A behavioural research laboratory studies how rats learn to drive. It needs a small battery car that one adult rat steers from inside by pressing levers, which its animals already know from their training boxes. There are three commands: forward, left and right. The car must turn on the spot, and later experiments will also ask it to move sideways without turning.

The rat must see out, breathe freely and reach a reward ahead with its nose. It will gnaw and urinate. Its floor must come out for washing without tools, and one person must be able to load the animal. The handler must be able to cut all drive power at once by hand. A rat may hold a lever down while the car stands against a wall, and this must do no harm.

The car runs indoors on smooth floors and low ramps. It charges from the laboratory's 15 to 24 V adapters, which have 5.5 x 2.1 mm plugs.

The maker is a small university workshop. It cannot pay for moulds, and nobody there has time for skilled hand fitting. Cost matters: this is a middle-priced instrument.

| Target or limit | Value |
|---|---|
| Yearly volume | 5 |
| Rat | up to 0.6 kg |
| Free room behind the levers | at least 120 long, 135 wide, 115 mm high |
| Overall size, ready to drive | at most 300 long, 270 wide, 280 mm high |
| Mass without rat | at most 2.5 kg |
| Speed with rat | at least 0.3 m/s |
| Ramp to start on, with rat | 10 degrees |
| Clear height under the car | at least 15 mm |
| Force to work a lever, anywhere on its pressing surface | at most 0.7 N |
| Handler's palm on top, centred | 100 N |
| Handler's finger on a lever | 30 N |
| Driving per charge, at worst | at least 20 minutes |
| Gap left for a tail when the entrance closes | at least 9 mm |

**Design reasoning**

**What the rat and the ramp ask of the wheels**

The car's pieces add up to about 2.4 kg, so 3.0 kg with the rat. Starting at 0.6 m/s² on a 10 degree ramp takes 3.0 x (9.81 x sin 10° + 0.6) = 6.9 N. On four 80 mm wheels that is 0.07 N m each. Friction in the wheels' rollers comes on top, so I allow 0.14 N m.

The handler loads the car harder than the rat does. A 100 N palm on the middle of the cab, plus the weight of car and rat, puts about 32 N on each wheel. On the roof's front edge, right above the front axle, the same palm puts (100 + 29 / 2) / 2 = 57 N on each front wheel.

**Moving sideways without steering**

Two driven wheels and a castor turn on the spot but cannot slide. Four steered wheels can, but they need four more motors, and a pivot at each wheel that carries its load. Four mecanum wheels do it with four motors and no steering joints, and they are sold as a set.

Both wheels on a side have the same hand. The car can still drive, turn and slide, but on a wheelbase of 198 mm a turn of 1 rad/s asks 102.5 + 99 = 201.5 mm/s of the front wheels and only 102.5 - 99 = 3.5 of the rear ones. I give the control software its own mixing table for this.

**Four motors, end to end**

Each wheel has a 12 V gearmotor, 37 mm across, with a 56:1 gearbox and an encoder. It is rated at 0.29 N m and turns at 150 rpm unloaded; the car uses 100 rpm, which gives 0.42 m/s. The drivers limit each motor to 1.36 A, or 0.32 N m, well below the 0.93 N m stall. That alone doesn't let a rat lean on a lever against a wall for long. The control software, which isn't in the model yet, must also cut the drives once a lever has been held for 10 s, which is about 4 m of driving, and give them back when it is let go. The limit lies a little above the rating, so the motors' heat after many such holds in a row is to be tested before a rat drives, and the 10 s must be shortened, with a rest before the drives come back, if that test asks for it. Standing wheels can't be the sign: the push of 4 x 0.32 / 0.04 = 32 N is more than the 29 N that car and rat weigh, so on a smooth floor the tyres are likely to slip and the wheels to keep turning.

The wheel's middle overhangs the gearbox's bronze bush by 26.5 mm. 57 N x 26.5 mm on a 6 mm shaft is about 70 MPa, which steel carries easily.

Opposite motors lie tail to tail, with 140 mm between their gearbox faces and 19 mm between their plugs for the ribbons. This sets the 205 mm track. The cab, 162 mm wide, stands between the wheels with about 2 mm to spare on each side.

**A plate above the motors and a plate below**

The motors hang on folded brackets under a 3 mm aluminium plate. Posts 45 mm long carry a clear polycarbonate belly plate. The motors need that height anyway, so the battery box and the controller share it and keep the weight low. The cab's floor tray lies on top of the aluminium plate, so all screws that come through from above are countersunk.

The front axle stands right under the cab's front edge, 100 mm ahead of its middle. At 58 mm the roof would reach 42 mm beyond the axle, and a hard push on its edge could tip the car. The aluminium plate therefore reaches out over the front motors. The front posts and the cab's front screws stand behind these motors, where a screwdriver can reach.

**Levers that pivot outside the cab**

Each lever pivots on a 2 mm pin in front of the front panel, passes through a slot and ends in a paddle. With the pivot 10 mm inside the panel, the same lever would reach 23 mm further back. The free length behind the paddles would fall from 136 to 113 mm, below the 120 asked.

A screw in the lever presses a snap switch 23 mm from the pivot, and a spring at 31 mm lifts the lever. At the near edge of the paddle, 45 mm out, the switch trips at (0.74 x 23 + 0.30 x 31) / 45 = 0.58 N. After 3 degrees the lever meets a wall, which spares the switch. A finger pressing 30 N on the paddle's tip bends the lever to about 26 MPa at the spring's pocket. Solid printed PETG takes that.

Switches and wiring stand under a closed hood, away from teeth and urine.

**A door that spares tails**

A hinged door would swing over the stop button behind the cab. I use a clear door that slides up through the roof. It lands on sills 12 mm above the rim, and 10 mm above the floor's pull tab.

Its latch is the roof's own rear skirt. This bows back when its fin is pulled, and its barb drops into one window when the door is shut and another when it is 104 mm up.

The floor is a dished pan. With the door up it is lifted by its tab and drawn out over the rim.

**How the pieces are made**

At five cars a year nothing repays a mould. Flat pieces are cut from sheet: 5052 aluminium by laser for the plate and brackets, polycarbonate by router for the belly plate, side walls and door, since a laser chars it. The brackets get one fold.

Shaped pieces are printed in PETG, with each one's flattest face on the bed. The front panel lies on its inner face, so the layers run along its bars. Prints can seep, so the floor tray and pan are to be tested with water.

Wheels, couplings, motors, switches, connectors and the stop button are bought.

**Power and wiring**

Three 18650 cells give 11.1 V and 2.6 Ah. A built-in charger takes the laboratory's adapter. The car draws at most 5.6 A, which the 6.3 A fuse and the 10 A main switch allow. The red stop button sits on the plate's tail, open from above and 68 mm from the nearest wheels. It lies between the battery inlet and all four motor bridges.

Each motor has one six-core ribbon. The levers' four wires leave through the middle slot to a plug in front, so the cab comes off as a unit. From the plug their lead runs down ahead of the aluminium plate, and back between the front motors and the belly plate.

**Assembly and service**

The stop button with its label, the drives, posts and controller go on the plate first. The cab is built separately and fixed with four screws from below. The belly plate follows with the battery box on it, then the wheels, and last the floor pan and the door. Four screws release the belly plate. The lever lead slides out of its clip, and the slack in the supply lead lets the plate drop by nearly 40 mm, so that fingers reach the plug. The lever screws can be set only before the hood goes on, so a worn switch means taking the cab apart.

**Check against the brief**

- **Volume, 5 a year:** met; no piece needs tooling.
- **Rat, 0.6 kg:** met; the pan rests on a field of studs, and the drives are sized with the rat aboard.
- **Room:** met; 134 long at the door guides, 141 wide between them and 127 mm high under the roof's rib. The rat sees out through clear walls and a clear door, and the front grid leaves 94 cm² open for air.
- **Size:** met; 278 long over the wheels, 243 wide, and 248 mm high over the door's grip.
- **Mass:** the pieces add up to about 2.4 kg, close to the limit; to be weighed.
- **Speed:** met by calculation, 0.42 m/s.
- **Ramp:** met by calculation, 0.14 N m against 0.29. Roller friction is to be tested.
- **Clear height:** met under the plate, open at the supply lead; 21.6 mm under the screw heads, about 19 once the belly plate sags. Polycarbonate creeps, so this needs watching. The supply lead beside the plate has only 16 mm of slack over 76 mm, since a full loop would hang to about 5 mm above the floor. It is laid in a bow that stays about 25 mm above the floor. If it were quite limp, its 92 mm would sag about 23 mm below the 38 mm at which its ends lie on average, which leaves about 15 mm and nothing to spare. A clip that lets it slide out for service must hold the bow up; none is drawn there so far.
- **Lever force:** met, 0.58 N at the worst place.
- **Palm, 100 N:** to be tested. The two side walls alone buckle at about 170 N, but the 2 mm roof will dish visibly.
- **Finger, 30 N:** to be tested. The lever holds by calculation, but the stop wall under the outer levers has not been proved.
- **Driving time:** met; 2.6 Ah / 5.6 A = 28 minutes with every motor at its limit.
- **Tail gap:** met, 10 mm at the pull tab.
- **Cost:** not costed; parts and workshop hours must be priced before release.

Other weak spots remain:

- With the stop pressed nothing brakes the wheels, and the car may creep down a ramp. The handler must hold the car until it is off the ramp, and a label beside the button says so. Whether the laboratory accepts this has still to be asked; if not, the wheels need a brake that holds without power.
- The reward openings are 26.4 mm square and must be tried with the smallest rat.
- Rats will gnaw the printed bars, so the front panel is a piece to reprint. How long its 2 mm bars last is open, and if a rat can bite through one during a run, a steel grid must replace them.
- The pull on the latch is estimated at about 6 N, but may lie anywhere from 2 to 9 N, and is to be tested.

design.py (build123d, millimetres) builds the pieces and their assembly, and ends with product, the parts list, where each made piece names the folder of its shop programs. Part 1 of 2:

FILE: design.py
"""Rat-driven research car: a lever-worked cab on four mecanum wheels. It drives toward -y; +x is its left side."""

from functools import cache
from math import cos, radians, sin, sqrt, tan

from build123d import *


# Holes for fasteners
m3_clear, m3_sink, m4_clear = 3.4, 6.8, 4.5
clinch_hole, insert_hole = 4.2, 4.0
st22_clear, st22_head, st22_pilot, st22_deep, st29_pilot = 2.7, 4.8, 1.9, 9, 2.5
lead_in = 0.4

# Running gear
wheel_d, wheel_w, track = 80, 36, 205
front_axle, rear_axle = -100, 98  # the front one stands under the cab's front edge, so that a push there can't tip the car
axle_z = wheel_d / 2
chassis_y = 5  # middle of the chassis plate and the belly plate

# Rollers of the bought wheels
rollers, roller_angle = 9, 45
tyre_d, tyre_end_d, tyre_len = 16, 11.4, 36.2
roller_r = (wheel_d - tyre_d) / 2
core_len, flange_d, flange_bevel = 40, 10, 1.2  # the bevel keeps the flanges 0.5 off the floor
core_d, core_bore = 8, 2.2
axle_d, axle_len, axle_head_d, axle_head_h = 2, 48, 3.4, 0.6  # headed on the inboard side, in a blind seat on the outboard side
roller_gap, roller_play = 0.9, 0.3

# Hub and cap
cheek_t, cheek_r, cheek_round = 5.5, 30, 4
lobe_w, lobe_tip, lobe_corner, lobe_turn = 20, 38.8, 9, 31
crease_from, crease_slope = 21.5, 5
knuckle_d, knuckle_at = 8, 21.5
barrel_d, barrel_wall, nave_d = 43, 1.6, 18
cap_d, cap_t, cap_sunk, cap_dish, cap_rim, cap_eye = 41, 4.5, 4, 2, 2.5, 8.4
cap_spokes, spoke_w, spoke_h, spoke_len, spoke_offset, spoke_sweep = 5, 3.6, 0.4, 17.5, 4, 20
window_outline = [(4.8, 4.7), (14.6, 1.2), (11.4, 9.4)]
cap_peg_at, cap_peg_d = 13, 2.4
cap_seat = wheel_w / 2 - cap_sunk

# Gearmotor of the 37 mm class: six M3 on a 31 circle, boss 12 x 6, shaft 6 with 5.5 across its flat
gearbox_d, gearbox_len, can_d, can_len = 37, 29, 33, 22
motor_face, shaft_drop, motor_pcd = 70, 7, 31
boss_d, boss_len, shaft_d, shaft_len, shaft_flat = 12, 6, 6, 21, 2.5
bush_d, bush_len, gear_ratio = 8, 11, 56
motor_tail = gearbox_len + can_len
encoder_socket_at = 13
motor_holes = [(motor_pcd / 2 * cos(radians(a)), shaft_drop + motor_pcd / 2 * sin(radians(a))) for a in range(180, 540, 60)]
motor_screws = motor_holes[:4]

# Coupling with the 12 mm hexagon of model-car wheels
hex_af, coupling_len, coupling_from, set_screw_at, coupling_thread = 12, 24, 7, 4.5, 8.4
coupling_bore = shaft_len - coupling_from

# Chassis
chassis_w, chassis_len, chassis_t, chassis_z = 144, 258, 3, 71
chassis_windows = [(0, -101, 82, 32), (0, -53, 90, 32), (0, -10, 90, 42), (0, 41, 114, 48), (0, 83, 82, 24),
                   *((x, y, 18, 14) for x in (-56, 56) for y in (front_axle - chassis_y, rear_axle - chassis_y))]  # x, y, width, length
bracket_w, bracket_t, bracket_r, bracket_flange, boss_hole = 40, 2, 2, 28, 12.3
bracket_top = chassis_z - axle_z
bracket_holes = [(x, z) for x in (-15, 15) for z in (-8.5, -22)]
post_len, post_af = 45, 5.5
post_places = [(x, y) for y in (-72, 128) for x in (-43, 43)]
belly_w, belly_len, belly_t = 130, 258, 2
belly_window = (66, 44)  # under the battery box
belly_z = chassis_z - post_len

# Stop button of the 16 mm panel size, on the chassis plate's tail behind the cab
stop_y, stop_d, stop_flats, stop_body, stop_tag, stop_tag_pitch = 121, 16, 15, 26, 5, 6
knob_d, knob_stem, knob_under, knob_top, stop_travel = 30, 11, 9, 20, 3
stop_label_w, stop_label_len, stop_label_at = 20, 26, (28, 117)  # "Hold the car on a ramp"

# Battery box
box_len, box_w, box_half, box_y = 130, 52, 20, 50
box_wall, box_lip, ledge_w, ledge_h = 1.6, 2, 3, 2
box_screws = [(x, y) for x in (-39, 39) for y in (-21, 21)]
cell_d, pack_len, pad_t = 18.6, 70, 3
jack_at, fuse_at, rocker_at, grommet_at = (-15, 11), (4, 11), (-4, 29), (14, 8)  # y, z on the box's ends
jack_d, fuse_d, grommet_d, rocker_w, rocker_h = 8, 12, 7, 19, 12.7
fuse_flats, fuse_neck, fuse_body, fuse_tag, upstand_w = 11, 9, 20, 3.5, 40
charger_w, charger_h, charger_x, charger_y, charger_socket_at = 22, 36, 61.8, -6, (-5, 30)
xt_w, xt_h, xt_pitch, xt_socket_len, xt_grip, xt_nose = 10.2, 5.2, 5, 13.7, 6.4, 6  # XT30
pack_socket_at, tie_x = (49, -7), 60.5

# Controller, hung face down under the chassis plate
pcb_t, controller_len, controller_w, controller_y, controller_hole, spacer_len = 1.6, 112, 42, -9, 3.2, 10
controller_holes = [(x, y) for x in (-52, 52) for y in (-17, 17)]
controller_z = chassis_z - spacer_len
motor_sockets = [(10, -16), (30, -16), (10, 16), (30, 16)]
lever_socket, supply_socket, stop_socket = (-9, -16), (50, 0), (45.5, 9)
xt_board_len, xt_hole = 10.7, 1.8  # XT30 for circuit boards
ph_pitch, ph_w, ph_h, ph_mated, ph_tail, ph_hole = 2, 4.5, 6, 8, 3.4, 0.75  # JST PH
vh_pitch, vh_base, vh_mated, vh_hole = 3.96, 3.2, 16.5, 1.7  # JST VH
ribbon_clip_y, lever_clip_at, clip_gap_z = 73, (-11, -40), 2

# Cab
cab_w, cab_len, cab_corner, rim_t = 162, 200, 1.5, 2.5
deck_z, deck_h = chassis_z + chassis_t, 24
roof_top, roof_h = 234, 16.5
deck_t, roof_t, rib_t, slot_play = 1.6, 2, 2.5, 0.3
inner_x, inner_y = cab_w / 2 - rim_t, cab_len / 2 - rim_t
wall_z = deck_z + deck_t
wall_h = roof_top - roof_t - wall_z
panel_t, wall_t = 4, 1.5
panel_y, wall_x = slot_play - inner_y, inner_x - slot_play  # outer faces
wall_len, wall_rear = -2 * panel_y - panel_t - slot_play, inner_y - slot_play
rim_screw_z, front_pitch, side_pitch, rim_hole = deck_z + deck_h / 2, 33.5, 40.5, 2
roof_screw_y, roof_screw_z = 82, 223
block_w, block_deep, floor_z, floor_t = 8, 9, 90, 1
stud_d, stud_pitch = 6, (36, 40)
deck_screws = [(-56, -72), (56, -72), (-63, 66), (63, 66)]
film_t, pennant_len, pennant_h, pennant_y, pennant_z = 0.5, 62, 25, 27, 111
tab_len, tab_h = 49, 12

# Floor, dished into a pan that is drawn out over the rear rim
pan_h, pan_wall, pan_corner, pan_cove = 7, 1.2, 4, 2
pull_x, pull_w, pull_len, pull_t, pull_root = -40, 30, 14, 1.6, 3

# Rear door; it stops short of the rim, so that it never closes on a tail
door_t, tail_gap, door_open, grip_w, grip_h, grip_slot = 1.5, 12, 104, 40, 14, (26, 6)
guide_w, guide_deep, guide_web, guide_sill, guide_funnel = 6.1, 6, 1.5, 2, 5
guide_y, door_z = wall_rear - guide_w / 2, deck_z + deck_h + tail_gap
door_w, door_y, door_slot = 2 * (wall_x - wall_t - guide_web - slot_play), guide_y + door_t / 2, door_t + 2 * slot_play

# The door's latch is the roof's rear skirt, a leaf that is fast at both corners and bows; 6 N on its fin free the door
latch_len, latch_root, latch_t, latch_swing, fin_len, fin_bead = 140, 66, 3, 2, 14, 5
barb_w, barb_h, barb_z, barb_play = 8, 9, 221, 0.6

# Grid
grid_z, grid_pitch, grid_bar, grid_columns = 130, 14.2, 2, 10

# Levers
lever_pitch, slot_w, slot_h, slot_z = 39, 8, 18, 107
lever_xs = (0, lever_pitch, -lever_pitch)
lug_t, lug_h, lug_len = 3, 7, 14
lug_root = 1.5
pivot_y, pivot_z, pin_d = -106, 117, 2
lever_w, lever_h, lever_nose = 7.4, 6, 7.5
lever_bore = 2.5  # between the lugs the coiled pin keeps its free size, 2.28 at most; the spring takes up the play
paddle_w, paddle_len, paddle_t, paddle_at, lever_swing = 28, 18, 3, 54, 3
switch_y, switch_h, button_h, button_gap = -83, 6.5, 1, 0.5
trip_len, trip_out = 8, 1.5  # set before the cover goes on, with the lever on its stop, a quarter turn past the click
switch_pitch, switch_hole, plunger_off = 5.08, 1.2, 1.95  # the D2F's plunger stands off centre, toward its common pin
switch_xs = [x + plunger_off for x in lever_xs]
spring_y, spring_d, spring_wire, spring_len, spring_sunk = -75, 4, 0.25, 12, 2
lever_under = pivot_z - lever_h / 2
spring_z = lever_under + spring_sunk - spring_len
switch_z = lever_under - trip_out - button_gap - button_h - switch_h
lever_board_len, lever_board_w, lever_board_y, board_socket_x = 98, 11, -85, -19
console_w, console_back, console_top, console_wall, tray_t = 108, -68.5, 125, 1.6, 2
cover_round = slot_play + console_wall
console_front = panel_y + panel_t + slot_play + cover_round
console_y, console_len = (console_front + console_back) / 2, console_back - console_front
board_screws = [(x, switch_y) for x in (-27.5, 27.5)]
tray_screws = [(x, spring_y) for x in (-19, 19)]
cover_screws = [(x, spring_y) for x in (-50.5, 50.5)]
holder_w, holder_h, holder_len, holder_top, holder_pocket, cab_socket_z = 13, 11.4, 18, 3.4, 4, 109.5
holder_screw_z, holder_way = 104.2, 5
receptacle_back, lance_w, lance_len, lance_h = 6, 2, 3, 0.5
nest_w, nest_h, keeper_play = 4 * ph_pitch + 2.2, ph_w + 0.2, 0.2
sleeve_from, sleeve_to, sleeve_d = Vector(-1, -129, 78), Vector(-11, -129, 44), 5
band_from, band_to = Vector(0, -129, 90), Vector(0, -129, 84)

ON = (Align.CENTER, Align.CENTER, Align.MIN)
UNDER = (Align.CENTER, Align.CENTER, Align.MAX)


def roller_places(hand):
    """The rollers round a wheel whose axle is z; each roller's own axis is its z, and its y points outward."""
    return [Rot(0, 0, k * 360 / rollers) * Pos(0, roller_r, 0) * Rot(0, hand * roller_angle, 0) for k in range(rollers)]


def wheel_hub(hand):
    pocket_half = core_len / 2 + roller_play
    end_r, mid_r = flange_d / 2 + roller_gap, tyre_d / 2 + roller_gap
    with BuildPart() as pocket:
        with BuildSketch(Plane.XZ) as half:
            with BuildLine():
                ThreePointArc((end_r, -pocket_half), (mid_r, 0), (end_r, pocket_half))
                Polyline((end_r, pocket_half), (0, pocket_half), (0, -pocket_half), (end_r, -pocket_half))
            make_face()
        revolve(axis=Axis((0, 0, 0), (0, 0, -1)), revolution_arc=180)
        with BuildSketch(Plane.XZ):
            add(half.sketch_local)
            mirror(about=Plane.YZ)
        extrude(amount=tyre_d, dir=(0, 1, 0))
    with BuildPart() as hub:
        # Two cheeks with a lobe for each roller end
        for end in (1, -1):
            with BuildSketch(Plane.XY.offset(end * wheel_w / 2)):
                Circle(cheek_r)
                with PolarLocations(lobe_tip + 0.2, rollers, 90 - end * hand * lobe_turn):
                    RectangleRounded(lobe_w, lobe_w, lobe_corner, align=(Align.MAX, Align.CENTER))
            extrude(amount=-end * cheek_t)
        with BuildSketch(Plane.XZ) as dome:
            Rectangle(lobe_tip, wheel_w, align=(Align.MIN, Align.CENTER))
            fillet(dome.vertices().group_by(Axis.X)[-1], cheek_round)
        revolve(axis=Axis.Z, mode=Mode.INTERSECT)
        # A crease runs out between each two lobes
        for turn in (0, 180):
            with Locations(Rot(0, turn, 0)), PolarLocations(crease_from, rollers, 90 - hand * (lobe_turn - 180 / rollers)):
                with Locations(Pos(0, 0, wheel_w / 2 + cheek_round) * Rot(0, 90 + crease_slope, 0)):
                    Cylinder(cheek_round, wheel_d / 2, mode=Mode.SUBTRACT)
        Cylinder(barrel_d / 2, wheel_w - cheek_t)
        # A round knuckle on each lobe takes the end of a roller's axle
        with Locations(*roller_places(hand)):
            with Locations((0, 0, knuckle_at), (0, 0, -knuckle_at)):
                Sphere(knuckle_d / 2, rotation=(0, 0, -90))
            add(pocket.part, mode=Mode.SUBTRACT)
            Cylinder(axle_d / 2, axle_len, mode=Mode.SUBTRACT)
            with Locations((0, 0, -axle_len / 2)):
                Cylinder(axle_head_d / 2 + 0.1, knuckle_d / 2, align=UNDER, mode=Mode.SUBTRACT)
        # Seat of the cap
        with Locations((0, 0, cap_seat)):
            Cylinder(cap_d / 2 + 0.2, cap_sunk, align=ON, mode=Mode.SUBTRACT)
        with Locations((0, 0, wheel_w / 2)):
            Cone(cap_d / 2 + 0.2, cap_d / 2 + 0.2 + lead_in, lead_in, align=UNDER, mode=Mode.SUBTRACT)
        with Locations((0, -cap_peg_at, cap_seat)):
            Cylinder(cap_peg_d / 2 + 0.15, cheek_t, align=UNDER, mode=Mode.SUBTRACT)
        # Hollow between nave and barrel, with three ribs
        with BuildSketch(Plane.XY.offset(-wheel_w / 2)):
            Circle(barrel_d / 2 - barrel_wall)
            Circle(nave_d / 2, mode=Mode.SUBTRACT)
            with PolarLocations(barrel_d / 4, 3, 90):
                Rectangle(barrel_d / 2, barrel_wall, mode=Mode.SUBTRACT)
        extrude(amount=wheel_w - cheek_t, mode=Mode.SUBTRACT)
        # Socket for the coupling, 0.3 of play
        with BuildSketch(Plane.XY.offset(-wheel_w / 2)):
            RegularPolygon(hex_af / 2 + 0.15, 6, major_radius=False)
        extrude(amount=motor_face + coupling_from + coupling_len - (track - wheel_w) / 2, mode=Mode.SUBTRACT)
        chamfer(hub.edges().filter_by(Plane.XY).filter_by(lambda e: (e.center() - (0, 0, -wheel_w / 2)).length < hex_af / 2 + 1), lead_in)
        Cylinder(m4_clear / 2, wheel_w, mode=Mode.SUBTRACT)
    return hub.part


@cache
def make_left_hub():
    return wheel_hub(-1)


def make_right_hub():
    with BuildPart() as hub:
        add(make_left_hub())
        mirror(about=Plane.YZ, mode=Mode.REPLACE)
    return hub.part


def make_hub_cap():
    face = cap_t - cap_dish
    with BuildPart() as cap:
        with BuildSketch(Plane.XZ) as section:
            Polygon((0, 0), (cap_d / 2, 0), (cap_d / 2, cap_t), (cap_d / 2 - cap_rim, cap_t), (cap_d / 2 - 2 * cap_rim, face), (0, face), align=None)
            fillet([v for v in section.vertices() if v.X > 0 and v.Y > 0], 1.5)
        revolve(axis=Axis.Z)
        # Swept spokes, with a window behind each
        roots = [Plane.YZ.rotated((0, 0, k * 360 / cap_spokes - 90 - spoke_sweep)) for k in range(cap_spokes)]
        with BuildSketch(*roots):
            with BuildLine():
                ridge = SagittaArc((spoke_offset - spoke_w / 2, face), (spoke_offset + spoke_w / 2, face), spoke_h)
                Line(ridge @ 0, ridge @ 1)
            make_face()
        extrude(amount=spoke_len)
        with Locations((0, 0, face)):
            Cylinder(cap_eye / 2, cap_dish, align=ON, mode=Mode.SUBTRACT)
        with BuildSketch() as windows:
            with PolarLocations(0, cap_spokes, -90):
                Polygon(*window_outline, align=None)
            fillet(windows.vertices(), 0.8)
        extrude(amount=cap_t, mode=Mode.SUBTRACT)
        Cylinder(m4_clear / 2, cap_t, align=ON, mode=Mode.SUBTRACT)
        # A peg clocks it in the hub
        with Locations((0, -cap_peg_at)):
            Cone(cap_peg_d / 2 - 0.3, cap_peg_d / 2, cheek_t - cap_sunk, align=UNDER)
    return cap.part


def make_roller_core():
    with BuildPart() as core:
        Cylinder(flange_d / 2, core_len)
        chamfer(core.edges().filter_by(GeomType.CIRCLE), flange_bevel)
        Cylinder(flange_d / 2, tyre_len, mode=Mode.SUBTRACT)
        Cylinder(core_d / 2, tyre_len)
        with Locations(Pos(0, 0, core_len / 2), Pos(0, 0, -core_len / 2) * Rot(180, 0, 0)):
            CounterSinkHole(core_bore / 2, core_bore / 2 + lead_in, counter_sink_angle=90)
    return core.part


def make_roller_tyre():
    end, half = tyre_end_d / 2, tyre_len / 2
    with BuildPart() as tyre:
        with BuildSketch(Plane.XZ):
            with BuildLine():
                ThreePointArc((end, -half), (tyre_d / 2, 0), (end, half))
                Polyline((end, half), (core_d / 2, half), (core_d / 2, -half), (end, -half))
            make_face()
        revolve(axis=Axis.Z)
    return tyre.part


def pin(d, length, bevel):
    with BuildPart() as rod:
        Cylinder(d / 2, length, align=ON)
        chamfer(rod.edges().filter_by(GeomType.CIRCLE), bevel)
    return rod.part


def make_roller_axle():
    with BuildPart() as axle:
        Cylinder(axle_d / 2, axle_len - 0.1, align=ON)
        chamfer(axle.edges().sort_by(Axis.Z)[-1], 0.2)
        Cylinder(axle_head_d / 2, axle_head_h, align=UNDER)
    return axle.part


def make_coupling():
    corner, drilled = hex_af / sqrt(3), shaft_d / 2 - 0.1
    with BuildPart() as coupling:
        with BuildSketch():
            RegularPolygon(corner, 6)
        extrude(amount=coupling_len)
        # Chamfered ends, a reamed bore with a shoulder for the shaft, and the M4 thread
        with BuildSketch(Plane.XZ):
            Polygon((shaft_d / 2 + lead_in, 0), (hex_af / 2 - 0.5, 0), (hex_af / 2 + 1.5, 2), (hex_af / 2 + 1.5, coupling_len - 2),
                    (hex_af / 2 - 0.5, coupling_len), (2 + lead_in, coupling_len), (2, coupling_len - lead_in),
                    (2, coupling_bore + 1.55), (drilled, coupling_bore + 1), (drilled, coupling_bore), (shaft_d / 2, coupling_bore), (shaft_d / 2, lead_in), align=None)
        revolve(axis=Axis.Z, mode=Mode.INTERSECT)
        with BuildSketch(Plane.XZ):
            with Locations((0, set_screw_at)):
                Circle(1.5)
        extrude(amount=-hex_af, mode=Mode.SUBTRACT)
    return coupling.part


# The gearmotor's pieces and its bracket share one origin: on the output shaft, in the gearbox's face, with z outward and y up.
def make_gearbox():
    with BuildPart() as gearbox:
        with Locations((0, shaft_drop)):
            Cylinder(gearbox_d / 2, gearbox_len, align=UNDER)
        chamfer(gearbox.edges().filter_by(GeomType.CIRCLE), 0.5)
        Cylinder(boss_d / 2, boss_len, align=ON)
        chamfer(gearbox.edges().sort_by(Axis.Z)[-1], lead_in)
        # Room for bush, output gear and pinion
        with Locations((0, 0, boss_len)):
            Cylinder(bush_d / 2, bush_len, align=UNDER, mode=Mode.SUBTRACT)
        with Locations((0, 0, boss_len - bush_len)):
            Cylinder(8, 5, align=UNDER, mode=Mode.SUBTRACT)
        Cylinder(shaft_d / 2 + 0.01, gearbox_len - 2, align=UNDER, mode=Mode.SUBTRACT)
        with Locations((0, shaft_drop, -gearbox_len)):
            Cylinder(3.8, 8, align=ON, mode=Mode.SUBTRACT)
        with Locations(*motor_holes):
            Cylinder(1.5, 5, align=UNDER, mode=Mode.SUBTRACT)
    return gearbox.part


def make_output_bush():
    with BuildPart() as bush:
        with BuildSketch(Plane.XY.offset(boss_len)):
            Circle(bush_d / 2)
            Circle(shaft_d / 2 + 0.01, mode=Mode.SUBTRACT)
        extrude(amount=-bush_len)
    return bush.part


def make_output_shaft():
    with BuildPart() as shaft:
        with Locations((0, 0, shaft_len)):
            Cylinder(shaft_d / 2 - 0.015, shaft_len + gearbox_len - 2.2, align=UNDER)
        chamfer(shaft.edges().sort_by(Axis.Z)[-1], 0.3)
        with Locations((0, 0, boss_len - bush_len - 0.15)):
            Cylinder(7.5, 4.7, align=UNDER)
        with Locations((0, shaft_flat + 1, shaft_len)):
            Box(shaft_d, 2, 13, align=UNDER, mode=Mode.SUBTRACT)
    return shaft.part


def make_motor_stator():
    with BuildPart() as stator:
        with Locations((0, shaft_drop, -motor_tail)):
            Cylinder(can_d / 2, can_len - 1, align=ON)
        fillet(stator.edges().filter_by(GeomType.CIRCLE), 1)
        with Locations((0, shaft_drop, -motor_tail + can_len / 2)):
            Cylinder(can_d / 2 - 3, can_len)
            Cylinder(11, can_len - 6, mode=Mode.SUBTRACT)
            Cylinder(1.02, can_len, mode=Mode.SUBTRACT)
    return stator.part


def make_motor_rotor():
    with BuildPart() as rotor:
        with Locations((0, shaft_drop, -motor_tail - 6)):
            Cylinder(1, can_len + 10, align=ON)
            Cylinder(7, 3, align=ON)  # the encoder's magnet
        with Locations((0, shaft_drop, -motor_tail + can_len / 2)):
            Cylinder(10.6, can_len - 6.4)  # armature
        with Locations((0, shaft_drop, -gearbox_len + 2)):
            Cylinder(3.5, 5, align=ON)  # pinion
    return rotor.part


def make_encoder():
    with BuildPart() as encoder:
        with BuildSketch(Plane(origin=(0, shaft_drop, -motor_tail))):
            Circle(can_d / 2 - 0.5)
            Circle(2, mode=Mode.SUBTRACT)
            with Locations((encoder_socket_at, 0)):
                RectangleRounded(7, 17, 1)
                with GridLocations(0, ph_pitch, 1, 6):
                    Circle(ph_hole / 2, mode=Mode.SUBTRACT)
        extrude(amount=-pcb_t)
        # Two Hall sensors
        with BuildSketch(Plane(origin=(0, shaft_drop, -motor_tail - pcb_t))):
            with PolarLocations(8.5, 2, 135, 180):
                Rectangle(1.5, 4)
        extrude(amount=-4)
    return encoder.part


def make_motor_bracket():
    under = bracket_top - bracket_t
    with BuildPart() as bracket:
        with BuildSketch(Plane.YZ) as section:
            Polygon((shaft_drop, 0), (under, 0), (under, -bracket_flange), (bracket_top, -bracket_flange), (bracket_top, bracket_t), (shaft_drop, bracket_t), align=None)
            fillet(section.vertices().sort_by_distance((under, 0))[0], bracket_r)
            fillet(section.vertices().sort_by_distance((bracket_top, bracket_t))[0], bracket_r + bracket_t)
        extrude(amount=bracket_w / 2, both=True)
        with BuildSketch(Plane(origin=(0, shaft_drop, 0))):
            Circle(bracket_w / 2)
            Rectangle(bracket_w, bracket_w, align=(Align.CENTER, Align.MIN), mode=Mode.SUBTRACT)
        extrude(amount=bracket_t)
        Hole(boss_hole / 2)
        with Locations(*motor_screws):
            Hole(m3_clear / 2)
        with BuildSketch(Plane.XZ.offset(-bracket_top)):
            with Locations(*bracket_holes):
                Circle(clinch_hole / 2)
        extrude(amount=bracket_t, mode=Mode.SUBTRACT)
    return bracket.part


def chassis_sunk_holes():
    """Countersunk holes for brackets, posts and spacers, from the middle of the chassis plate."""
    return ([(side * (motor_face + z), axle + x - chassis_y) for axle in (front_axle, rear_axle) for side in (1, -1) for x, z in bracket_holes]
            + [(x, y - chassis_y) for x, y in post_places]
            + [(x, y + controller_y - chassis_y) for x, y in controller_holes])


def flatted(d, flats):
    """A round with two flats, which keep a panel-mounted part from turning."""
    with BuildSketch() as outline:
        Circle(d / 2)
        Rectangle(flats, 2 * d, mode=Mode.INTERSECT)
    return outline.sketch


def make_chassis_plate():
    with BuildPart() as plate:
        with BuildSketch():
            RectangleRounded(chassis_w, chassis_len, 8)
            for x, y, width, length in chassis_windows:
                with Locations((x, y)):
                    RectangleRounded(width, length, 6, mode=Mode.SUBTRACT)
            with Locations(*[(x, y - chassis_y) for x, y in deck_screws]):
                Circle(m3_clear / 2, mode=Mode.SUBTRACT)
            with Locations((0, stop_y - chassis_y)):
                add(flatted(stop_d + 0.3, stop_flats + 0.3), mode=Mode.SUBTRACT)
        extrude(amount=chassis_t)
        with Locations(*[(x, y, chassis_t) for x, y in chassis_sunk_holes()]):
            CounterSinkHole(m3_clear / 2, m3_sink / 2, counter_sink_angle=90)
    return plate.part


def make_belly_plate():
    with BuildPart() as plate:
        with BuildSketch():
            RectangleRounded(belly_w, belly_len, 4)
            with Locations((0, box_y - chassis_y)):
                RectangleRounded(*belly_window, 6, mode=Mode.SUBTRACT)
            with Locations(*[(x, y - chassis_y) for x, y in post_places], *[(x, y + box_y - chassis_y) for x, y in box_screws]):
                Circle(m3_clear / 2, mode=Mode.SUBTRACT)
        extrude(amount=belly_t)
    return plate.part


def spacer(length):
    with BuildPart() as post:
        with BuildSketch():
            RegularPolygon(post_af / 2, 6, major_radius=False)
        extrude(amount=length)
        Cylinder(1.5, 8, align=ON, mode=Mode.SUBTRACT)
        with Locations((0, 0, length)):
            Cylinder(1.5, 8, align=UNDER, mode=Mode.SUBTRACT)
    return post.part


def make_battery_tray():
    with BuildPart() as tray:
        with BuildSketch():
            RectangleRounded(box_len, box_w, 3)
        extrude(amount=box_half)
        with BuildSketch(Plane.XY.offset(box_wall)):
            RectangleRounded(box_len - 2 * box_wall, box_w - 2 * box_wall, 3 - box_wall)
            with Locations(*box_screws):
                RectangleRounded(7, 8, 1, mode=Mode.SUBTRACT)
        extrude(amount=box_half, mode=Mode.SUBTRACT)
        # Fence round the pack
        with BuildSketch(Plane.XY.offset(box_wall)):
            Rectangle(pack_len + 0.6 + 2 * box_wall, 2 * cell_d + 0.6 + 2 * box_wall)
            Rectangle(pack_len + 0.6, 2 * cell_d + 0.6, mode=Mode.SUBTRACT)
        extrude(amount=cell_d / 2 + 1)
        # Cradle of the pack's socket
        with Locations((pack_socket_at[0], pack_socket_at[1] + xt_socket_len / 2, box_wall)), GridLocations(xt_w + 0.3 + box_wall, 0, 2, 1):
            Box(box_wall, xt_socket_len, xt_h, align=ON)
        # Two grooved posts take the charger
        with BuildSketch(Plane.XY.offset(box_wall)):
            with Locations((box_len / 2 - box_wall, charger_y)), GridLocations(0, charger_w + 0.6, 1, 2):
                Rectangle(box_len / 2 - charger_x + pcb_t, 3, align=(Align.MAX, Align.CENTER))
            with Locations((charger_x - pcb_t / 2, charger_y)):
                Rectangle(pcb_t + 0.4, charger_w + 0.4, mode=Mode.SUBTRACT)
        extrude(amount=box_half - box_wall)
        with Locations(*box_screws):
            Hole(m3_clear / 2)
        # An upstand carries the 21 x 15 rocker switch, so that no wire goes to the lid
        with BuildSketch(Plane.YZ.offset(-box_len / 2)) as upstand:
            with Locations((0, box_half)):
                Rectangle(upstand_w, box_half - box_wall - 0.2, align=(Align.CENTER, Align.MIN))
            chamfer(upstand.vertices().group_by(Axis.Y)[-1], 1)
        extrude(amount=box_wall)
        with BuildSketch(Plane.YZ.offset(-box_len / 2)):
            with Locations(rocker_at):
                Rectangle(rocker_w + 0.2, rocker_h + 0.2)
            with Locations(jack_at):
                Circle(jack_d / 2 + 0.1)
            with Locations(fuse_at):
                add(flatted(fuse_d + 0.3, fuse_flats + 0.3))
        extrude(amount=box_wall, mode=Mode.SUBTRACT)
        with BuildSketch(Plane.YZ.offset(box_len / 2)):
            with Locations(grommet_at):
                Circle(grommet_d / 2)
        extrude(amount=-box_wall, mode=Mode.SUBTRACT)
    return tray.part


def make_battery_lid():
    with BuildPart() as lid:
        with BuildSketch():
            RectangleRounded(box_len, box_w, 3)
        extrude(amount=box_half)
        with BuildSketch():
            RectangleRounded(box_len - 2 * box_wall, box_w - 2 * box_wall, 3 - box_wall)
            with Locations(*box_screws):
                RectangleRounded(7, 8, 1, mode=Mode.SUBTRACT)
            with GridLocations(box_len - 2 * box_wall - 4, box_w - 2 * box_wall - 4, 2, 2) as corners:
                Rectangle(4, 4, mode=Mode.SUBTRACT)
        extrude(amount=box_half - box_wall, mode=Mode.SUBTRACT)
        # Corner pegs locate it in the tray
        with Locations(*corners.local_locations):
            Cone(1.3, 1.8, box_lip, align=UNDER)
        with Locations(*box_screws):
            Cylinder(st29_pilot / 2, 12, align=ON, mode=Mode.SUBTRACT)
        # Notch for the tray's upstand
        with BuildSketch(Plane.YZ.offset(-box_len / 2)):
            Rectangle(upstand_w + 2 * slot_play, box_half - box_wall, align=(Align.CENTER, Align.MIN))
        extrude(amount=box_wall, mode=Mode.SUBTRACT)
        # A ledge backs the upstand's top edge against the finger on the switch
        with BuildSketch(Plane.XZ) as ledge:
            with Locations((box_wall + slot_play - box_len / 2, box_half - box_wall)):
                Rectangle(ledge_w, ledge_h, align=(Align.MIN, Align.MAX))
            chamfer(ledge.vertices().group_by(Axis.Y)[0], lead_in)
        extrude(amount=box_w / 2 - box_wall, both=True)
    return lid.part


def make_battery_pad():
    with BuildPart() as pad:
        with BuildSketch():
            RectangleRounded(pack_len - 10, 14, 2)
        extrude(amount=pad_t)
    return pad.part


def make_battery_pack():
    """Three 18650 cells in a triangle, shrink-wrapped with their protection board."""
    centres = [(-cell_d / 2, cell_d / 2), (cell_d / 2, cell_d / 2), (0, cell_d / 2 + cell_d * sin(radians(60)))]
    with BuildPart() as pack:
        with BuildSketch(Plane.YZ):
            Polygon(*centres, align=None)
            offset(amount=cell_d / 2 - 2)
            with Locations(*centres):
                Circle(cell_d / 2)
        extrude(amount=pack_len / 2, both=True)
    return pack.part


def xt_section(grow):
    """The nose of an XT30 plug; two bevelled corners key it."""
    with BuildSketch() as nose:
        Rectangle(xt_w - 1.2 + grow, xt_h - 1.2 + grow)
        chamfer(nose.vertices().group_by(Axis.X)[-1], 1.2)
    return nose.sketch


def make_pack_socket():
    with BuildPart() as socket:
        Box(xt_w, xt_h, xt_socket_len, align=UNDER)
        extrude(xt_section(0), amount=-xt_nose, mode=Mode.SUBTRACT)
    return socket.part


def make_pack_plug():
    with BuildPart() as plug:
        extrude(xt_section(0.04), amount=-xt_nose)
        Box(xt_w, xt_h, xt_grip, align=ON)
    return plug.part


def make_stop_socket():
    with BuildPart() as socket:
        Box(xt_w, xt_h, xt_board_len, align=UNDER)
        extrude(xt_section(0), amount=-xt_nose, mode=Mode.SUBTRACT)
        with Locations((0, 0, -xt_board_len)), GridLocations(xt_pitch, 0, 2, 1):
            Cylinder(xt_hole / 2 - 0.1, 3, align=UNDER)
    return socket.part


def make_charger():
    """Stands on its short edge, with the coil and the thermistor's socket on its face."""
    with BuildPart() as charger:
        Box(charger_w, charger_h, pcb_t, align=(Align.CENTER, Align.MIN, Align.MIN))
        with Locations((0, charger_h / 2 - 4, pcb_t)):
            Box(10, 10, 4, align=ON)
        with Locations((*charger_socket_at, pcb_t)):
            add(ph_socket(2, pcb_t - 0.1))
    return charger.part


def make_cable_tie():
    with BuildPart() as tie:
        with BuildSketch():
            SlotOverall(5.4, 3.6)
            with Locations((0, 2.8)):
                RectangleRounded(4.4, 4, 0.5)
            SlotOverall(3.4, 1.6, mode=Mode.SUBTRACT)
        extrude(amount=1.25, both=True)
    return tie.part


def make_cable_clip():
    """Stands on its adhesive back; the cables run along y and slide in under the tongue."""
    with BuildPart() as clip:
        Box(22, 6, 2 * clip_gap_z - 0.4, align=ON)
        with Locations((1.5, 0, clip_gap_z)):
            Box(22, 6, 1.2, mode=Mode.SUBTRACT)
    return clip.part


def make_main_switch():
    with BuildPart() as switch:
        Box(21, 15, 2, align=ON)
        Box(rocker_w, rocker_h, 11, align=UNDER)
        with Locations((-3.5, 0, -11), (3.5, 0, -11)):
            Box(0.8, 4.8, 6.1, align=UNDER)
        with BuildSketch(Plane.XZ):
            Polygon((-8.3, 2), (8.3, 2), (8.3, 5.1), (-8.3, 3), align=None)
        extrude(amount=5, both=True)
        with BuildSketch(Plane.YZ):
            Polygon((-6.3, -6), (6.3, -6), (6.9, -box_wall), (-6.9, -box_wall), align=None)
        extrude(amount=2, both=True)
    return switch.part


def make_fuse_holder():
    # Both tags lie within the threaded neck's outline, so that hole and nut pass over them
    with BuildPart() as holder:
        Cylinder(fuse_d / 2 + 1.2, 2, align=ON)
        Cylinder(fuse_d / 2 - 1, 7, align=ON)
        extrude(flatted(fuse_d, fuse_flats), amount=-fuse_neck)
        Cylinder(fuse_d / 2 - 1.5, fuse_body, align=UNDER)
        with Locations((0, 0, -fuse_body), (0, fuse_d / 2 - 0.8, -fuse_neck)):
            Box(2.8, 0.5, fuse_tag, align=UNDER)
        with Locations((0, 0, 7)):
            Box(1, 8, 2, mode=Mode.SUBTRACT)
    return holder.part


def make_stop_button():
    with BuildPart() as button:
        Cylinder(stop_d / 2 + 2, knob_under - stop_travel, align=ON)
        chamfer(button.edges().sort_by(Axis.Z)[-1], 0.5)
        extrude(flatted(stop_d, stop_flats), amount=-stop_body / 2)
        Cylinder(stop_flats / 2 - 0.5, stop_body, align=UNDER)
        with Locations((0, 0, -stop_body)), GridLocations(stop_tag_pitch, 0, 2, 1):
            Box(0.8, 4.8, stop_tag, align=UNDER)
        # Room for the knob's stem and collar
        Cylinder(knob_stem / 2 + 0.05, knob_under, align=ON, mode=Mode.SUBTRACT)
        Cylinder(knob_stem / 2 + 0.6, 2 + stop_travel, align=UNDER, mode=Mode.SUBTRACT)
    return button.part


def make_stop_knob():
    with BuildPart() as knob:
        with BuildSketch(Plane.XZ):
            with BuildLine():
                Polyline((0, knob_top), (0, -2), (knob_stem / 2 + 0.5, -2), (knob_stem / 2 + 0.5, 0), (knob_stem / 2, 0), (knob_stem / 2, knob_under),
                         (stop_d / 2 + 2, knob_under), (knob_d / 2, knob_under + 3), (knob_d / 2, knob_top - 4))
                TangentArc((0, knob_top), (knob_d / 2, knob_top - 4), tangent=(1, 0))
            make_face()
        revolve(axis=Axis.Z)
    return knob.part


def make_charging_jack():
    with BuildPart() as jack:
        Cylinder(5, 2, align=ON)
        Cylinder(jack_d / 2, 8, align=UNDER)
        Cylinder(3.25, 13, align=UNDER)
        with BuildSketch(Plane.XY.offset(2)):
            Circle(2.8)
            Circle(1, mode=Mode.SUBTRACT)
        extrude(amount=-11, mode=Mode.SUBTRACT)
    return jack.part


def panel_nut(across, d, height):
    with BuildPart() as nut:
        with BuildSketch():
            RegularPolygon(across / 2, 6, major_radius=False)
            Circle(d / 2, mode=Mode.SUBTRACT)
        extrude(amount=height)
    return nut.part


def make_grommet():
    with BuildPart() as grommet:
        with Locations((0, 0, 0.75), (0, 0, -box_wall - 0.75)):
            Cylinder(grommet_d / 2 + 1.5, 1.5)
        Cylinder(grommet_d / 2, box_wall, align=UNDER)
        Hole(2)
    return grommet.part


def make_controller():
    with BuildPart() as board:
        with BuildSketch():
            RectangleRounded(controller_len, controller_w, 2)
            with Locations(*controller_holes):
                Circle(controller_hole / 2, mode=Mode.SUBTRACT)
            for (x, y), poles in [*((place, 6) for place in motor_sockets), (lever_socket, 4)]:
                with Locations((x, -y)), GridLocations(ph_pitch, 0, poles, 1):
                    Circle(ph_hole / 2, mode=Mode.SUBTRACT)
            with Locations(supply_socket), GridLocations(vh_pitch, 0, 2, 1):
                Circle(vh_hole / 2, mode=Mode.SUBTRACT)
            with Locations((stop_socket[0], -stop_socket[1])), GridLocations(xt_pitch, 0, 2, 1):
                Circle(xt_hole / 2, mode=Mode.SUBTRACT)
        extrude(amount=pcb_t)
    return board.part


def ph_socket(poles, tail=ph_tail):
    """JST PH top-entry header, keyed by the slot in one wall."""
    with BuildPart() as socket:
        Box(poles * ph_pitch + 1.9, ph_w, ph_h, align=ON)
        with Locations((0, 0, ph_h)):
            Box(poles * ph_pitch + 0.8, ph_w - 1, 4.5, align=UNDER, mode=Mode.SUBTRACT)
        with Locations((0, ph_w / 2, ph_h)):
            Box(poles * ph_pitch - 3, 1, 4.5, align=UNDER, mode=Mode.SUBTRACT)
        with GridLocations(ph_pitch, 0, poles, 1):
            Cylinder(0.3, tail, align=UNDER)
    return socket.part


def ph_plug(poles):
    """JST PH crimp housing, about its header's origin; it is 0.04 tight in the header."""
    with BuildPart() as plug:
        with Locations((0, 0, ph_h)):
            Box(poles * ph_pitch + 1.8, ph_w, ph_mated - ph_h, align=ON)
            Box(poles * ph_pitch + 0.84, ph_w - 0.96, 4.4, align=UNDER)
        with Locations((0, ph_w / 2 - 0.5, ph_h)):
            Box(poles * ph_pitch - 3.2, 1, 4.4, align=UNDER)
    return plug.part


def make_cab_receptacle():
    """Wire-to-wire housing for a four-pole PH plug, with crimped pins and a lance on each side."""
    half = 2 * ph_pitch + 0.95
    with BuildPart() as housing:
        add(ph_socket(4))
        Box(2 * half, ph_w, receptacle_back, align=UNDER)
        with BuildSketch(Plane.XZ):
            Polygon((-half, -lance_len), (half, -lance_len), (half + lance_h, 0), (-half - lance_h, 0), align=None)
        extrude(amount=lance_w / 2, both=True)
    return housing.part


def make_supply_socket():
    with BuildPart() as socket:
        Box(2 * vh_pitch, 6.8, vh_base, align=ON)
        with Locations((0, 3.9)):
            Box(5, 1, 9.4, align=ON)
        with Locations((0, 0, -3.7)), GridLocations(vh_pitch, 0, 2, 1):
            Box(1.14, 1.14, 14.6, align=ON)
    return socket.part


def make_supply_plug():
    with BuildPart() as plug:
        with Locations((0, 0, vh_base)):
            Box(2 * vh_pitch, 6.8, vh_mated - vh_base, align=ON)
            with GridLocations(vh_pitch, 0, 2, 1):
                Box(1.1, 1.1, 8.5, align=ON, mode=Mode.SUBTRACT)
    return plug.part


def make_deck():
    block_x = wall_x - wall_t - block_deep / 2
    block_front = panel_y + panel_t + block_deep / 2
    screw_z = rim_screw_z - deck_z
    with BuildPart() as deck:
        with BuildSketch():
            RectangleRounded(cab_w, cab_len, cab_corner)
        extrude(amount=deck_h)
        with Locations((0, 0, deck_t)):
            Box(2 * inner_x, 2 * inner_y, deck_h, align=ON, mode=Mode.SUBTRACT)
        chamfer(deck.edges().group_by(Axis.Z)[-1] + deck.edges().group_by(Axis.Z)[0], lead_in)
        # Blocks take the walls' screws; with the studs they carry the floor
        with BuildSketch():
            with GridLocations(2 * block_x, 2 * side_pitch, 2, 3):
                Rectangle(block_deep, block_w)
            with Locations((0, block_front)), GridLocations(2 * front_pitch, 0, 3, 1):
                Rectangle(block_w, block_deep)
            with Locations((0, inner_y - stud_d)), GridLocations(2 * front_pitch, 0, 2, 1):
                Circle(stud_d / 2)
            with GridLocations(*stud_pitch, 4, 4):
                Circle(stud_d / 2)
            with Locations(*deck_screws, *tray_screws):
                Circle(block_deep / 2)
        extrude(amount=floor_z - deck_z)
        chamfer(deck.edges().filter_by_position(Axis.Z, floor_z - deck_z - 0.01, floor_z - deck_z + 0.01), lead_in)
        # Blind holes for the inserts keep the tray tight
        with Locations(*deck_screws):
            Cylinder(insert_hole / 2, 8.5, align=ON, mode=Mode.SUBTRACT)
        with Locations(*[(x, y, floor_z - deck_z) for x, y in tray_screws]):
            CounterSinkHole(st22_pilot / 2, st22_pilot / 2 + lead_in, st22_deep, 90)
        # Three screws and two small holes in the front and in each side; the heads sink in the rim and clamp the wall to its block
        for face, pitch, wall in ((Plane.XZ.offset(cab_len / 2), front_pitch, panel_t), (Plane.YZ.offset(cab_w / 2), side_pitch, wall_t),
                                  (Plane((-cab_w / 2, 0, 0), (0, -1, 0), (-1, 0, 0)), side_pitch, wall_t)):
            for count, d, depth in ((3, st22_head, rim_t), (3, st22_pilot, rim_t + slot_play + wall + block_deep + 1), (2, rim_hole, rim_t)):
                with BuildSketch(face):
                    with Locations((0, screw_z)), GridLocations(2 * pitch, 0, count, 1):
                        Circle(d / 2)
                extrude(amount=-depth, mode=Mode.SUBTRACT)
    return deck.part


def make_front_panel():
    """Lies on its inner face, with its lower edge on y = 0."""
    small, large, grid_from = grid_pitch - grid_bar, 2 * grid_pitch - grid_bar, grid_z - wall_z
    with BuildPart() as panel:
        with BuildSketch():
            Rectangle(2 * wall_x, wall_h, align=(Align.CENTER, Align.MIN))
            with Locations(*[(0, grid_from + small / 2 + row * grid_pitch) for row in (0, 3, 4, 5)]), GridLocations(grid_pitch, 0, grid_columns, 1):
                Rectangle(small, small, mode=Mode.SUBTRACT)
            with Locations((0, grid_from + grid_pitch + large / 2)), GridLocations(2 * grid_pitch, 0, grid_columns // 2, 1):
                Rectangle(large, large, mode=Mode.SUBTRACT)
            with Locations(*[(k * 2 * front_pitch, rim_screw_z - wall_z) for k in (-1, 0, 1)], (0, holder_screw_z - wall_z)):
                Circle(st22_clear / 2, mode=Mode.SUBTRACT)
        extrude(amount=panel_t)
        # A pair of lugs for each lever, flared at the root; the slot parts them
        with BuildSketch(*[Plane.YZ.offset(x) for x in lever_xs]) as lug:
            with Locations((pivot_z - wall_z, panel_t)):
                Rectangle(lug_h, lug_len, align=(Align.CENTER, Align.MIN))
            fillet(lug.vertices().group_by(Axis.Y)[-1], 1.5)
            with Locations((pivot_z - wall_z, panel_t + panel_y - pivot_y)):
                Circle(pin_d / 2, mode=Mode.SUBTRACT)
        extrude(amount=slot_w / 2 + lug_t, both=True)
        with BuildSketch(Plane.XZ.offset(wall_z - pivot_z)):
            with Locations(*[(x, panel_t) for x in lever_xs]):
                Trapezoid(slot_w + 2 * (lug_t + lug_root), lug_len / 2, 75, align=(Align.CENTER, Align.MIN))
        extrude(amount=lug_h / 2, both=True)
        # A keeper rib under each middle lug shuts the receptacle in its holder
        with BuildSketch(Plane.YZ) as keeper:
            with Locations((cab_socket_z + nest_h / 2 - wall_z, panel_t)):
                Rectangle(lug_h / 2, lug_len, align=(Align.MIN, Align.MIN))
            chamfer(keeper.vertices().group_by(Axis.Y)[-1].sort_by(Axis.X)[0], lead_in)
        extrude(amount=nest_w / 2 - keeper_play, both=True)
        with Locations(*[(x, slot_z - wall_z + slot_h / 2) for x in lever_xs]):
            Box(slot_w, slot_h, panel_t + lug_len, align=ON, mode=Mode.SUBTRACT)
    return panel.part


def make_side_wall():
    with BuildPart() as wall:
        with BuildSketch():
            with Locations((wall_rear - wall_len / 2, wall_h / 2)):
                RectangleRounded(wall_len, wall_h, 1)
            with Locations(*[(k * 2 * side_pitch, rim_screw_z - wall_z) for k in (-1, 0, 1)], *[(k * roof_screw_y, roof_screw_z - wall_z) for k in (-1, 1)]):
                Circle(st22_clear / 2, mode=Mode.SUBTRACT)
        extrude(amount=wall_t)
    return wall.part


def make_door_guide():
    """Lies on the face that is glued to the side wall, with the sill that stops the door on y = 0."""
    length = roof_top - roof_t - door_z
    with BuildPart() as guide:
        with Locations((0, -guide_sill)):
            Box(guide_w, length + guide_sill, guide_deep, align=(Align.CENTER, Align.MIN, Align.MIN))
        chamfer(guide.edges().group_by(Axis.Z)[-1], lead_in)
        with BuildSketch(Plane.XY.offset(guide_web)):
            Rectangle(door_slot, length, align=(Align.CENTER, Align.MIN))
            with Locations((0, length)):
                Trapezoid(door_slot + 1, guide_funnel, 84, align=(Align.CENTER, Align.MIN), rotation=180)
        extrude(amount=guide_deep, mode=Mode.SUBTRACT)
    return guide.part


def make_rear_door():
    # Lifts out through the roof by its grip; the latch's barb catches in one window when it is shut, and in the other when it is open
    height = roof_top - door_z
    with BuildPart() as door:
        with BuildSketch() as outline:
            RectangleRounded(door_w, height, 2, align=(Align.CENTER, Align.MIN))
            with Locations((0, height)):
                RectangleRounded(grip_w, 2 * grip_h, 6)
            fillet([v for v in outline.vertices() if abs(abs(v.X) - grip_w / 2) < 0.01 and abs(v.Y - height) < 0.01], 3)
            with Locations((0, height + grip_h / 2)):
                SlotOverall(*grip_slot, mode=Mode.SUBTRACT)
            with Locations(*[(0, barb_z - barb_play - door_z - lift) for lift in (0, door_open)]):
                RectangleRounded(barb_w + 2 * barb_play, barb_h - 2, 0.5, align=(Align.CENTER, Align.MIN), mode=Mode.SUBTRACT)
        extrude(amount=door_t)
    return door.part


def make_roof():
    block_x, under, rib_y = wall_x - wall_t, roof_h - roof_t, wall_rear - guide_w - slot_play
    screw_z = roof_screw_z - roof_top + roof_h
    with BuildPart() as roof:
        with BuildSketch():
            RectangleRounded(cab_w, cab_len, cab_corner)
        extrude(amount=roof_h)
        Box(2 * inner_x, 2 * inner_y, under, align=ON, mode=Mode.SUBTRACT)
        chamfer(roof.edges().group_by(Axis.Z)[-1] + roof.edges().group_by(Axis.Z)[0], lead_in)
        # Screw blocks, a rib from wall to wall ahead of the door, and a pad on it that backs the door against the latch
        with BuildSketch(Plane.XY.offset(under)):
            with GridLocations(2 * block_x - block_deep, 2 * roof_screw_y, 2, 2):
                Rectangle(block_deep, block_w)
            with Locations((0, rib_y)):
                Rectangle(2 * block_x, rib_t, align=(Align.CENTER, Align.MAX))
                Rectangle(2 * barb_w, door_y - door_t - slot_play - rib_y, align=(Align.CENTER, Align.MIN))
        extrude(amount=1 - under)
        chamfer(roof.edges().filter_by_position(Axis.Z, 0.99, 1.01), lead_in)
        # The door's slot, with a lead-in
        with BuildSketch(Plane.YZ):
            with Locations((guide_y, under)):
                Rectangle(door_slot, roof_t, align=(Align.CENTER, Align.MIN))
            with Locations((guide_y, roof_h)):
                Trapezoid(door_slot + 1.6, 0.8, 45, align=(Align.CENTER, Align.MIN), rotation=180)
        extrude(amount=door_w / 2 + slot_play, both=True, mode=Mode.SUBTRACT)
        # The latch: the slot's rear lip runs out into a plain leaf, with a fin to pull and a barb that is ramped above and square below
        with BuildSketch():
            Polygon((-door_w / 2, guide_y), (door_w / 2, guide_y), (latch_root, cab_len / 2 - latch_t), (-latch_root, cab_len / 2 - latch_t), align=None)
        extrude(amount=roof_h, mode=Mode.SUBTRACT)
        with BuildSketch():
            with Locations((0, cab_len / 2 - latch_t)):
                Rectangle(latch_len, latch_t - lead_in, align=(Align.CENTER, Align.MIN))
            with Locations((0, inner_y + rim_t / 2)):
                Rectangle(rim_t, fin_len, align=(Align.CENTER, Align.MIN))
            with Locations((0, cab_len / 2 + fin_len - fin_bead / 2)):
                Circle(fin_bead / 2)
        extrude(amount=roof_h)
        with BuildSketch(Plane.YZ):
            with Locations((inner_y, barb_z - roof_top + roof_h)):
                Polygon((0, 0), (0, barb_h), (door_y - door_t - inner_y, 1), (door_y - door_t - inner_y, 0), align=None)
        extrude(amount=barb_w / 2, both=True)
        for side in (1, -1):
            for d, depth in ((st22_head, rim_t), (st22_pilot, cab_w / 2 - block_x + block_deep)):
                with BuildSketch(Plane.YZ.offset(side * cab_w / 2)):
                    with Locations((0, screw_z)), GridLocations(2 * roof_screw_y, 0, 2, 1):
                        Circle(d / 2)
                extrude(amount=-side * depth, mode=Mode.SUBTRACT)
    # Its own x runs rearward, along the printer's bed
    with BuildPart() as lengthwise:
        add(roof.part, rotation=(0, 0, -90))
    return lengthwise.part


def make_floor_plate():
    # A pan that keeps urine out of the deck; the rim, the walls and the console locate it, and it is lifted by its pull and drawn out to be washed
    front, over_rim = panel_y + panel_t + slot_play, deck_z + deck_h + slot_play - floor_z
    with BuildSketch() as outline:
        with Locations((0, front)):
            Rectangle(2 * (wall_x - wall_t - slot_play), wall_rear - front, align=(Align.CENTER, Align.MIN))
            Rectangle(console_w + 2 * (cover_round + slot_play), 2 * (console_back + cover_round + slot_play - front), mode=Mode.SUBTRACT)
        fillet([v for v in outline.vertices() if not front < v.Y < 0], pan_corner)
        fillet([v for v in outline.vertices() if console_back < v.Y < 0], 2)
    with BuildPart() as floor:
        extrude(outline.sketch, amount=pan_h)
        chamfer(floor.edges().group_by(Axis.Z)[0], lead_in)
        with BuildSketch(Plane.XY.offset(floor_t)):
            add(outline.sketch)
            offset(amount=-pan_wall)
        extrude(amount=pan_h, mode=Mode.SUBTRACT)
        fillet(floor.edges().filter_by_position(Axis.Z, floor_t - 0.01, floor_t + 0.01), pan_cove)
        with Locations((pull_x, wall_rear, floor_t)):
            Box(pull_w, pull_root, over_rim - floor_t, align=(Align.CENTER, Align.MAX, Align.MIN))
        with BuildSketch(Plane.XY.offset(over_rim)) as pull:
            with Locations((pull_x, wall_rear - pull_root)):
                Rectangle(pull_w, cab_len / 2 + pull_len - wall_rear + pull_root, align=(Align.CENTER, Align.MIN))
            fillet(pull.vertices().group_by(Axis.Y)[-1], 8)
        extrude(amount=pull_t)
    return floor.part


def in_console(places):
    return [(x, y - console_y) for x, y in places]


def make_switch_tray():
    # Carries the lever board and the springs; its back wall stops the levers
    swing = radians(lever_swing)
    stop_z = pivot_z - lever_h / 2 / cos(swing) - (console_back - pivot_y) * tan(swing)
    board_z = switch_z - pcb_t
    with BuildPart() as tray:
        Box(console_w, console_len, tray_t, align=ON)
        with Locations((0, (console_len - console_wall) / 2)):
            Box(console_w, console_wall, stop_z - floor_z, align=ON)
        with Locations((0, lever_board_y - console_y)), GridLocations(lever_board_len - console_wall, 0, 2, 1):
            Box(console_wall, 8, board_z - floor_z, align=ON)
        for places, top, d, hole, depth in ((board_screws, board_z, 5.5, st22_pilot, st22_deep), (cover_screws, console_top, 6, st22_pilot, st22_deep),
                                            ([(x, spring_y) for x in lever_xs], spring_z + 4, 7.6, spring_d + 0.5, 4)):
            with Locations(*[(x, y, top - floor_z) for x, y in in_console(places)]):
                Cylinder(d / 2, top - floor_z, align=UNDER)
                CounterSinkHole(hole / 2, hole / 2 + lead_in, depth, 90)
        with Locations(*in_console(tray_screws)):
            Hole(st22_clear / 2)
    return tray.part


def make_switch_cover():
    # A hood with four walls and a closed top keeps teeth and urine off the switches; the tops of its rear slots stop the levers' return
    with BuildPart() as cover:
        with BuildSketch():
            RectangleRounded(console_w + 2 * cover_round, console_len + 2 * cover_round, 2)
        extrude(amount=console_top + console_wall - floor_z)
        chamfer(cover.edges().group_by(Axis.Z)[-1], 0.6)
        Box(console_w + 2 * slot_play, console_len + 2 * slot_play, console_top - floor_z, align=ON, mode=Mode.SUBTRACT)
        for end, play in ((1, 0), (-1, 0.6)):
            with Locations(*[(x, end * console_len / 2) for x in lever_xs]):
                Box(slot_w + 0.4, 3 * console_wall, pivot_z + lever_h / 2 + play - floor_z, align=ON, mode=Mode.SUBTRACT)
        with Locations(*in_console(cover_screws)):
            Hole(st22_clear / 2)
    return cover.part

def make_lever():
    """About its pivot, with the paddle toward +y."""
    with BuildPart() as lever:
        with BuildSketch(Plane.XY.offset(lever_h / 2)):
            with Locations((0, paddle_at)):
                RectangleRounded(paddle_w, paddle_len, 6)
        extrude(amount=-paddle_t)
        chamfer(lever.edges().filter_by(Plane.XY), 0.6)
        with BuildSketch(Plane.YZ) as arm:
            Polygon((-lever_nose, -lever_h / 2), (paddle_at - 10, -lever_h / 2), (paddle_at, 0), (paddle_at, lever_h / 2), (-lever_nose, lever_h / 2), align=None)
            chamfer(arm.vertices().group_by(Axis.X)[0], 0.8)
            Circle(lever_bore / 2, mode=Mode.SUBTRACT)
        extrude(amount=lever_w / 2, both=True)
        with Locations((0, spring_y - pivot_y, -lever_h / 2)):
            Cylinder(spring_d / 2 + 0.25, spring_sunk, align=ON, mode=Mode.SUBTRACT)
        # Boss for the trip screw's insert
        with Locations((0, switch_y - pivot_y)):
            Cylinder(block_deep / 2, lever_h)
            Hole(insert_hole / 2)
    return lever.part


def tube(outer, bore, length):
    with BuildPart() as sleeve:
        Cylinder(outer / 2, length, align=ON)
        Hole(bore / 2)
    return sleeve.part


def make_lever_spring():
    return tube(spring_d, spring_d - 2 * spring_wire, spring_len)


def make_lever_board():
    with BuildPart() as board:
        with BuildSketch():
            RectangleRounded(lever_board_len, lever_board_w, 1)
            with Locations(*[(x, y - lever_board_y) for x, y in board_screws]):
                Circle(st22_clear / 2, mode=Mode.SUBTRACT)
            with Locations(*[(x, switch_y - lever_board_y) for x in switch_xs]), GridLocations(switch_pitch, 0, 3, 1):
                Circle(switch_hole / 2, mode=Mode.SUBTRACT)
            with Locations((board_socket_x, 0)), GridLocations(0, ph_pitch, 1, 4):
                Circle(ph_hole / 2, mode=Mode.SUBTRACT)
        extrude(amount=pcb_t)
    return board.part


def make_lever_switch():
    """Subminiature snap switch of the D2F size, with its common pin toward -x."""
    with BuildPart() as switch:
        Box(12.8, 5.8, switch_h, align=ON)
        with Locations((-plunger_off, 0, switch_h)):
            Box(1.3, 3, 1, align=UNDER, mode=Mode.SUBTRACT)
        with Locations((-plunger_off, 0, switch_h - 1)):
            Box(1.3, 4, 2.9, align=UNDER, mode=Mode.SUBTRACT)
        with GridLocations(switch_pitch, 0, 3, 1):
            Box(0.9, 0.5, 3.5, align=UNDER)
    return switch.part


def make_switch_button():
    with BuildPart() as button:
        with Locations((-plunger_off, 0, switch_h - 1)):
            Box(1.2, 2.9, button_h + 1, align=ON)
            Box(1.2, 3.9, 2, align=UNDER)
        fillet(button.edges().filter_by(Axis.Y).group_by(Axis.Z)[-1], 0.5)
    return button.part


def make_socket_holder():
    """Stands on the front panel, about the socket's axis."""
    with BuildPart() as holder:
        with BuildSketch() as outline:
            with Locations((0, holder_top)):
                Rectangle(holder_w, holder_h, align=(Align.CENTER, Align.MAX))
            fillet(outline.vertices().group_by(Axis.Y)[0], 3)
        extrude(amount=holder_len)
        # The receptacle is laid into its nest from above, ahead of a shoulder; its lances pass down two grooves into their windows
        with BuildSketch(Plane.XY.offset(holder_len)):
            with Locations((0, -nest_h / 2)):
                Rectangle(nest_w, holder_h, align=(Align.CENTER, Align.MIN))
            with Locations((0, holder_top)):
                Trapezoid(nest_w + 2 * lead_in, lead_in, 45, align=(Align.CENTER, Align.MIN), rotation=180)
        extrude(amount=-holder_pocket - receptacle_back, mode=Mode.SUBTRACT)
        with Locations((0, 0, holder_len - holder_pocket + 0.1)):
            Box(holder_w, lance_w + 0.6, lance_len + 0.3, align=UNDER, mode=Mode.SUBTRACT)
            Box(nest_w + 2 * lance_h, holder_top, lance_len + 0.3, align=(Align.CENTER, Align.MIN, Align.MAX), mode=Mode.SUBTRACT)
        # Grooves for the panel's keeper ribs
        with BuildSketch():
            with Locations((0, nest_h / 2 - slot_play)):
                Rectangle(nest_w, holder_top, align=(Align.CENTER, Align.MIN))
                Rectangle(slot_w - 2 * keeper_play, holder_top, align=(Align.CENTER, Align.MIN), mode=Mode.SUBTRACT)
        extrude(amount=holder_len, mode=Mode.SUBTRACT)
        # A spigot clocks it in the slot and leads the wires through; one screw holds it from inside
        with BuildSketch():
            with Locations((0, holder_top)):
                Rectangle(slot_w - 2 * slot_play, cab_socket_z + holder_top - slot_z - slot_play, align=(Align.CENTER, Align.MAX))
        extrude(amount=-panel_t / 2)
        # The wires' way is open along the top, so that a finished lead is laid in
        with Locations((0, -1, -panel_t)):
            Box(holder_way, holder_h, panel_t + holder_len, align=(Align.CENTER, Align.MIN, Align.MIN), mode=Mode.SUBTRACT)
        with Locations((0, 0, 2)):
            Box(4 * ph_pitch, 2, holder_len, align=ON, mode=Mode.SUBTRACT)
        with Locations((0, holder_screw_z - cab_socket_z)):
            Cylinder(st22_pilot / 2, st22_deep + 1, align=ON, mode=Mode.SUBTRACT)
    return holder.part


def make_pennant():
    with BuildPart() as pennant:
        with BuildSketch():
            Polygon((0, -pennant_h / 2), (pennant_len, -2), (0, pennant_h / 2), align=None)
        extrude(amount=film_t)
    return pennant.part


def make_stop_label():
    with BuildPart() as label:
        with BuildSketch():
            RectangleRounded(stop_label_w, stop_label_len, 1)
        extrude(amount=film_t)
    return label.part


def make_roof_tab():
    with BuildPart() as tab:
        with BuildSketch():
            RectangleRounded(tab_len, tab_h, 1)
        extrude(amount=film_t)
    return tab.part


def screw(d, length, head_d, head_h, kind, key=2.0):
    """A standard screw with a button, countersunk or pan head, its shank toward -z."""
    r, rim = d / 2, head_d / 2
    point, tip = (0.8 * d, 0.1 * d) if kind == "tapping" else (0.12 * d, 0.38 * d)
    neck, top = (-head_h, 0) if kind == "sunk" else (0, head_h)
    with BuildPart() as part:
        with BuildSketch(Plane.XZ):
            with BuildLine():
                Polyline((0, top), (0, -length), (tip, -length), (r, point - length), (r, neck))
                if kind == "sunk":
                    Polyline((r, neck), (rim, 0), (0, 0))
                else:
                    land, crown = (0.15 * head_h, 0.5 * rim) if kind == "button" else (0.5 * head_h, 0.65 * rim)
                    Polyline((r, 0), (rim, 0), (rim, land))
                    RadiusArc((rim, land), (crown, top), -rim)
                    Line((crown, top), (0, top))
            make_face()
        revolve(axis=Axis.Z)
        with BuildSketch(Plane.XY.offset(top)):
            if kind == "tapping":
                Rectangle(d, 0.25 * d)
                Rectangle(0.25 * d, d)
            else:
                RegularPolygon(key / 2, 6, major_radius=False)
        extrude(amount=-0.65 * head_h, mode=Mode.SUBTRACT)
    return part.part


def grub_screw(length):
    with BuildPart() as part:
        Cylinder(1.5, length, align=UNDER)
        chamfer(part.edges().sort_by(Axis.Z)[0], 0.35)
        with BuildSketch():
            RegularPolygon(0.75, 6, major_radius=False)
        extrude(amount=-0.4 * length, mode=Mode.SUBTRACT)
    return part.part


def make_clinch_nut():
    with BuildPart() as nut:
        Cylinder(3.15, 1.5, align=ON)
        Cylinder(clinch_hole / 2, 0.9, align=UNDER)
        Hole(1.5)
    return nut.part


def make_insert():
    with BuildPart() as insert:
        Cylinder(insert_hole / 2, 6, align=UNDER)
        Hole(1.5)
    return insert.part


def facing(origin, x_dir, z_dir):
    return Plane(origin, x_dir, z_dir).location


def copies(name, first, count):
    return [f"{name}-{first + k}" for k in range(count)]


def lead(finish, d, *way):
    """One wire through (point, direction) pairs."""
    return {"d": d, "finish": finish, "through": [["frame", list(Vector(p)), list(Vector(t).normalized())] for p, t in way]}


def ribbon(finishes, d, *way):
    """Cores side by side through (point, direction, across); they fan out to the plugs' pitch at both ends."""
    cores = []
    for k, finish in enumerate(finishes):
        lane = k - (len(finishes) - 1) / 2
        pitches = [ph_pitch, *[d + 0.05] * (len(way) - 2), ph_pitch]
        cores.append(lead(finish, d, *[(Vector(p) + Vector(a).normalized() * lane * pitch, t) for (p, t, a), pitch in zip(way, pitches)]))
    return cores


if __name__ == "__main__":
    # Both wheels of a side have the same hand, so a turn of 1 rad/s asks 201.5 mm/s of the front wheels and 3.5 of the rear ones.
    corners = {"front left": (1, front_axle), "front right": (-1, front_axle), "rear left": (1, rear_axle), "rear right": (-1, rear_axle)}
    drives = [facing((side * motor_face, y, axle_z), (0, side, 0), (side, 0, 0)) for side, y in corners.values()]
    wheels = [drive * Pos(0, 0, track / 2 - motor_face) for drive in drives]
    all_rollers = [wheel * place for wheel, (side, _) in zip(wheels, corners.values()) for place in roller_places(-side)]
    flip = Rot(180, 0, 0)
    on_encoders = [drive * facing((encoder_socket_at, shaft_drop, -motor_tail - pcb_t), (0, 1, 0), (0, 0, -1)) for drive in drives]
    under_controller = lambda x, y: Pos(x, controller_y + y, controller_z - pcb_t) * flip
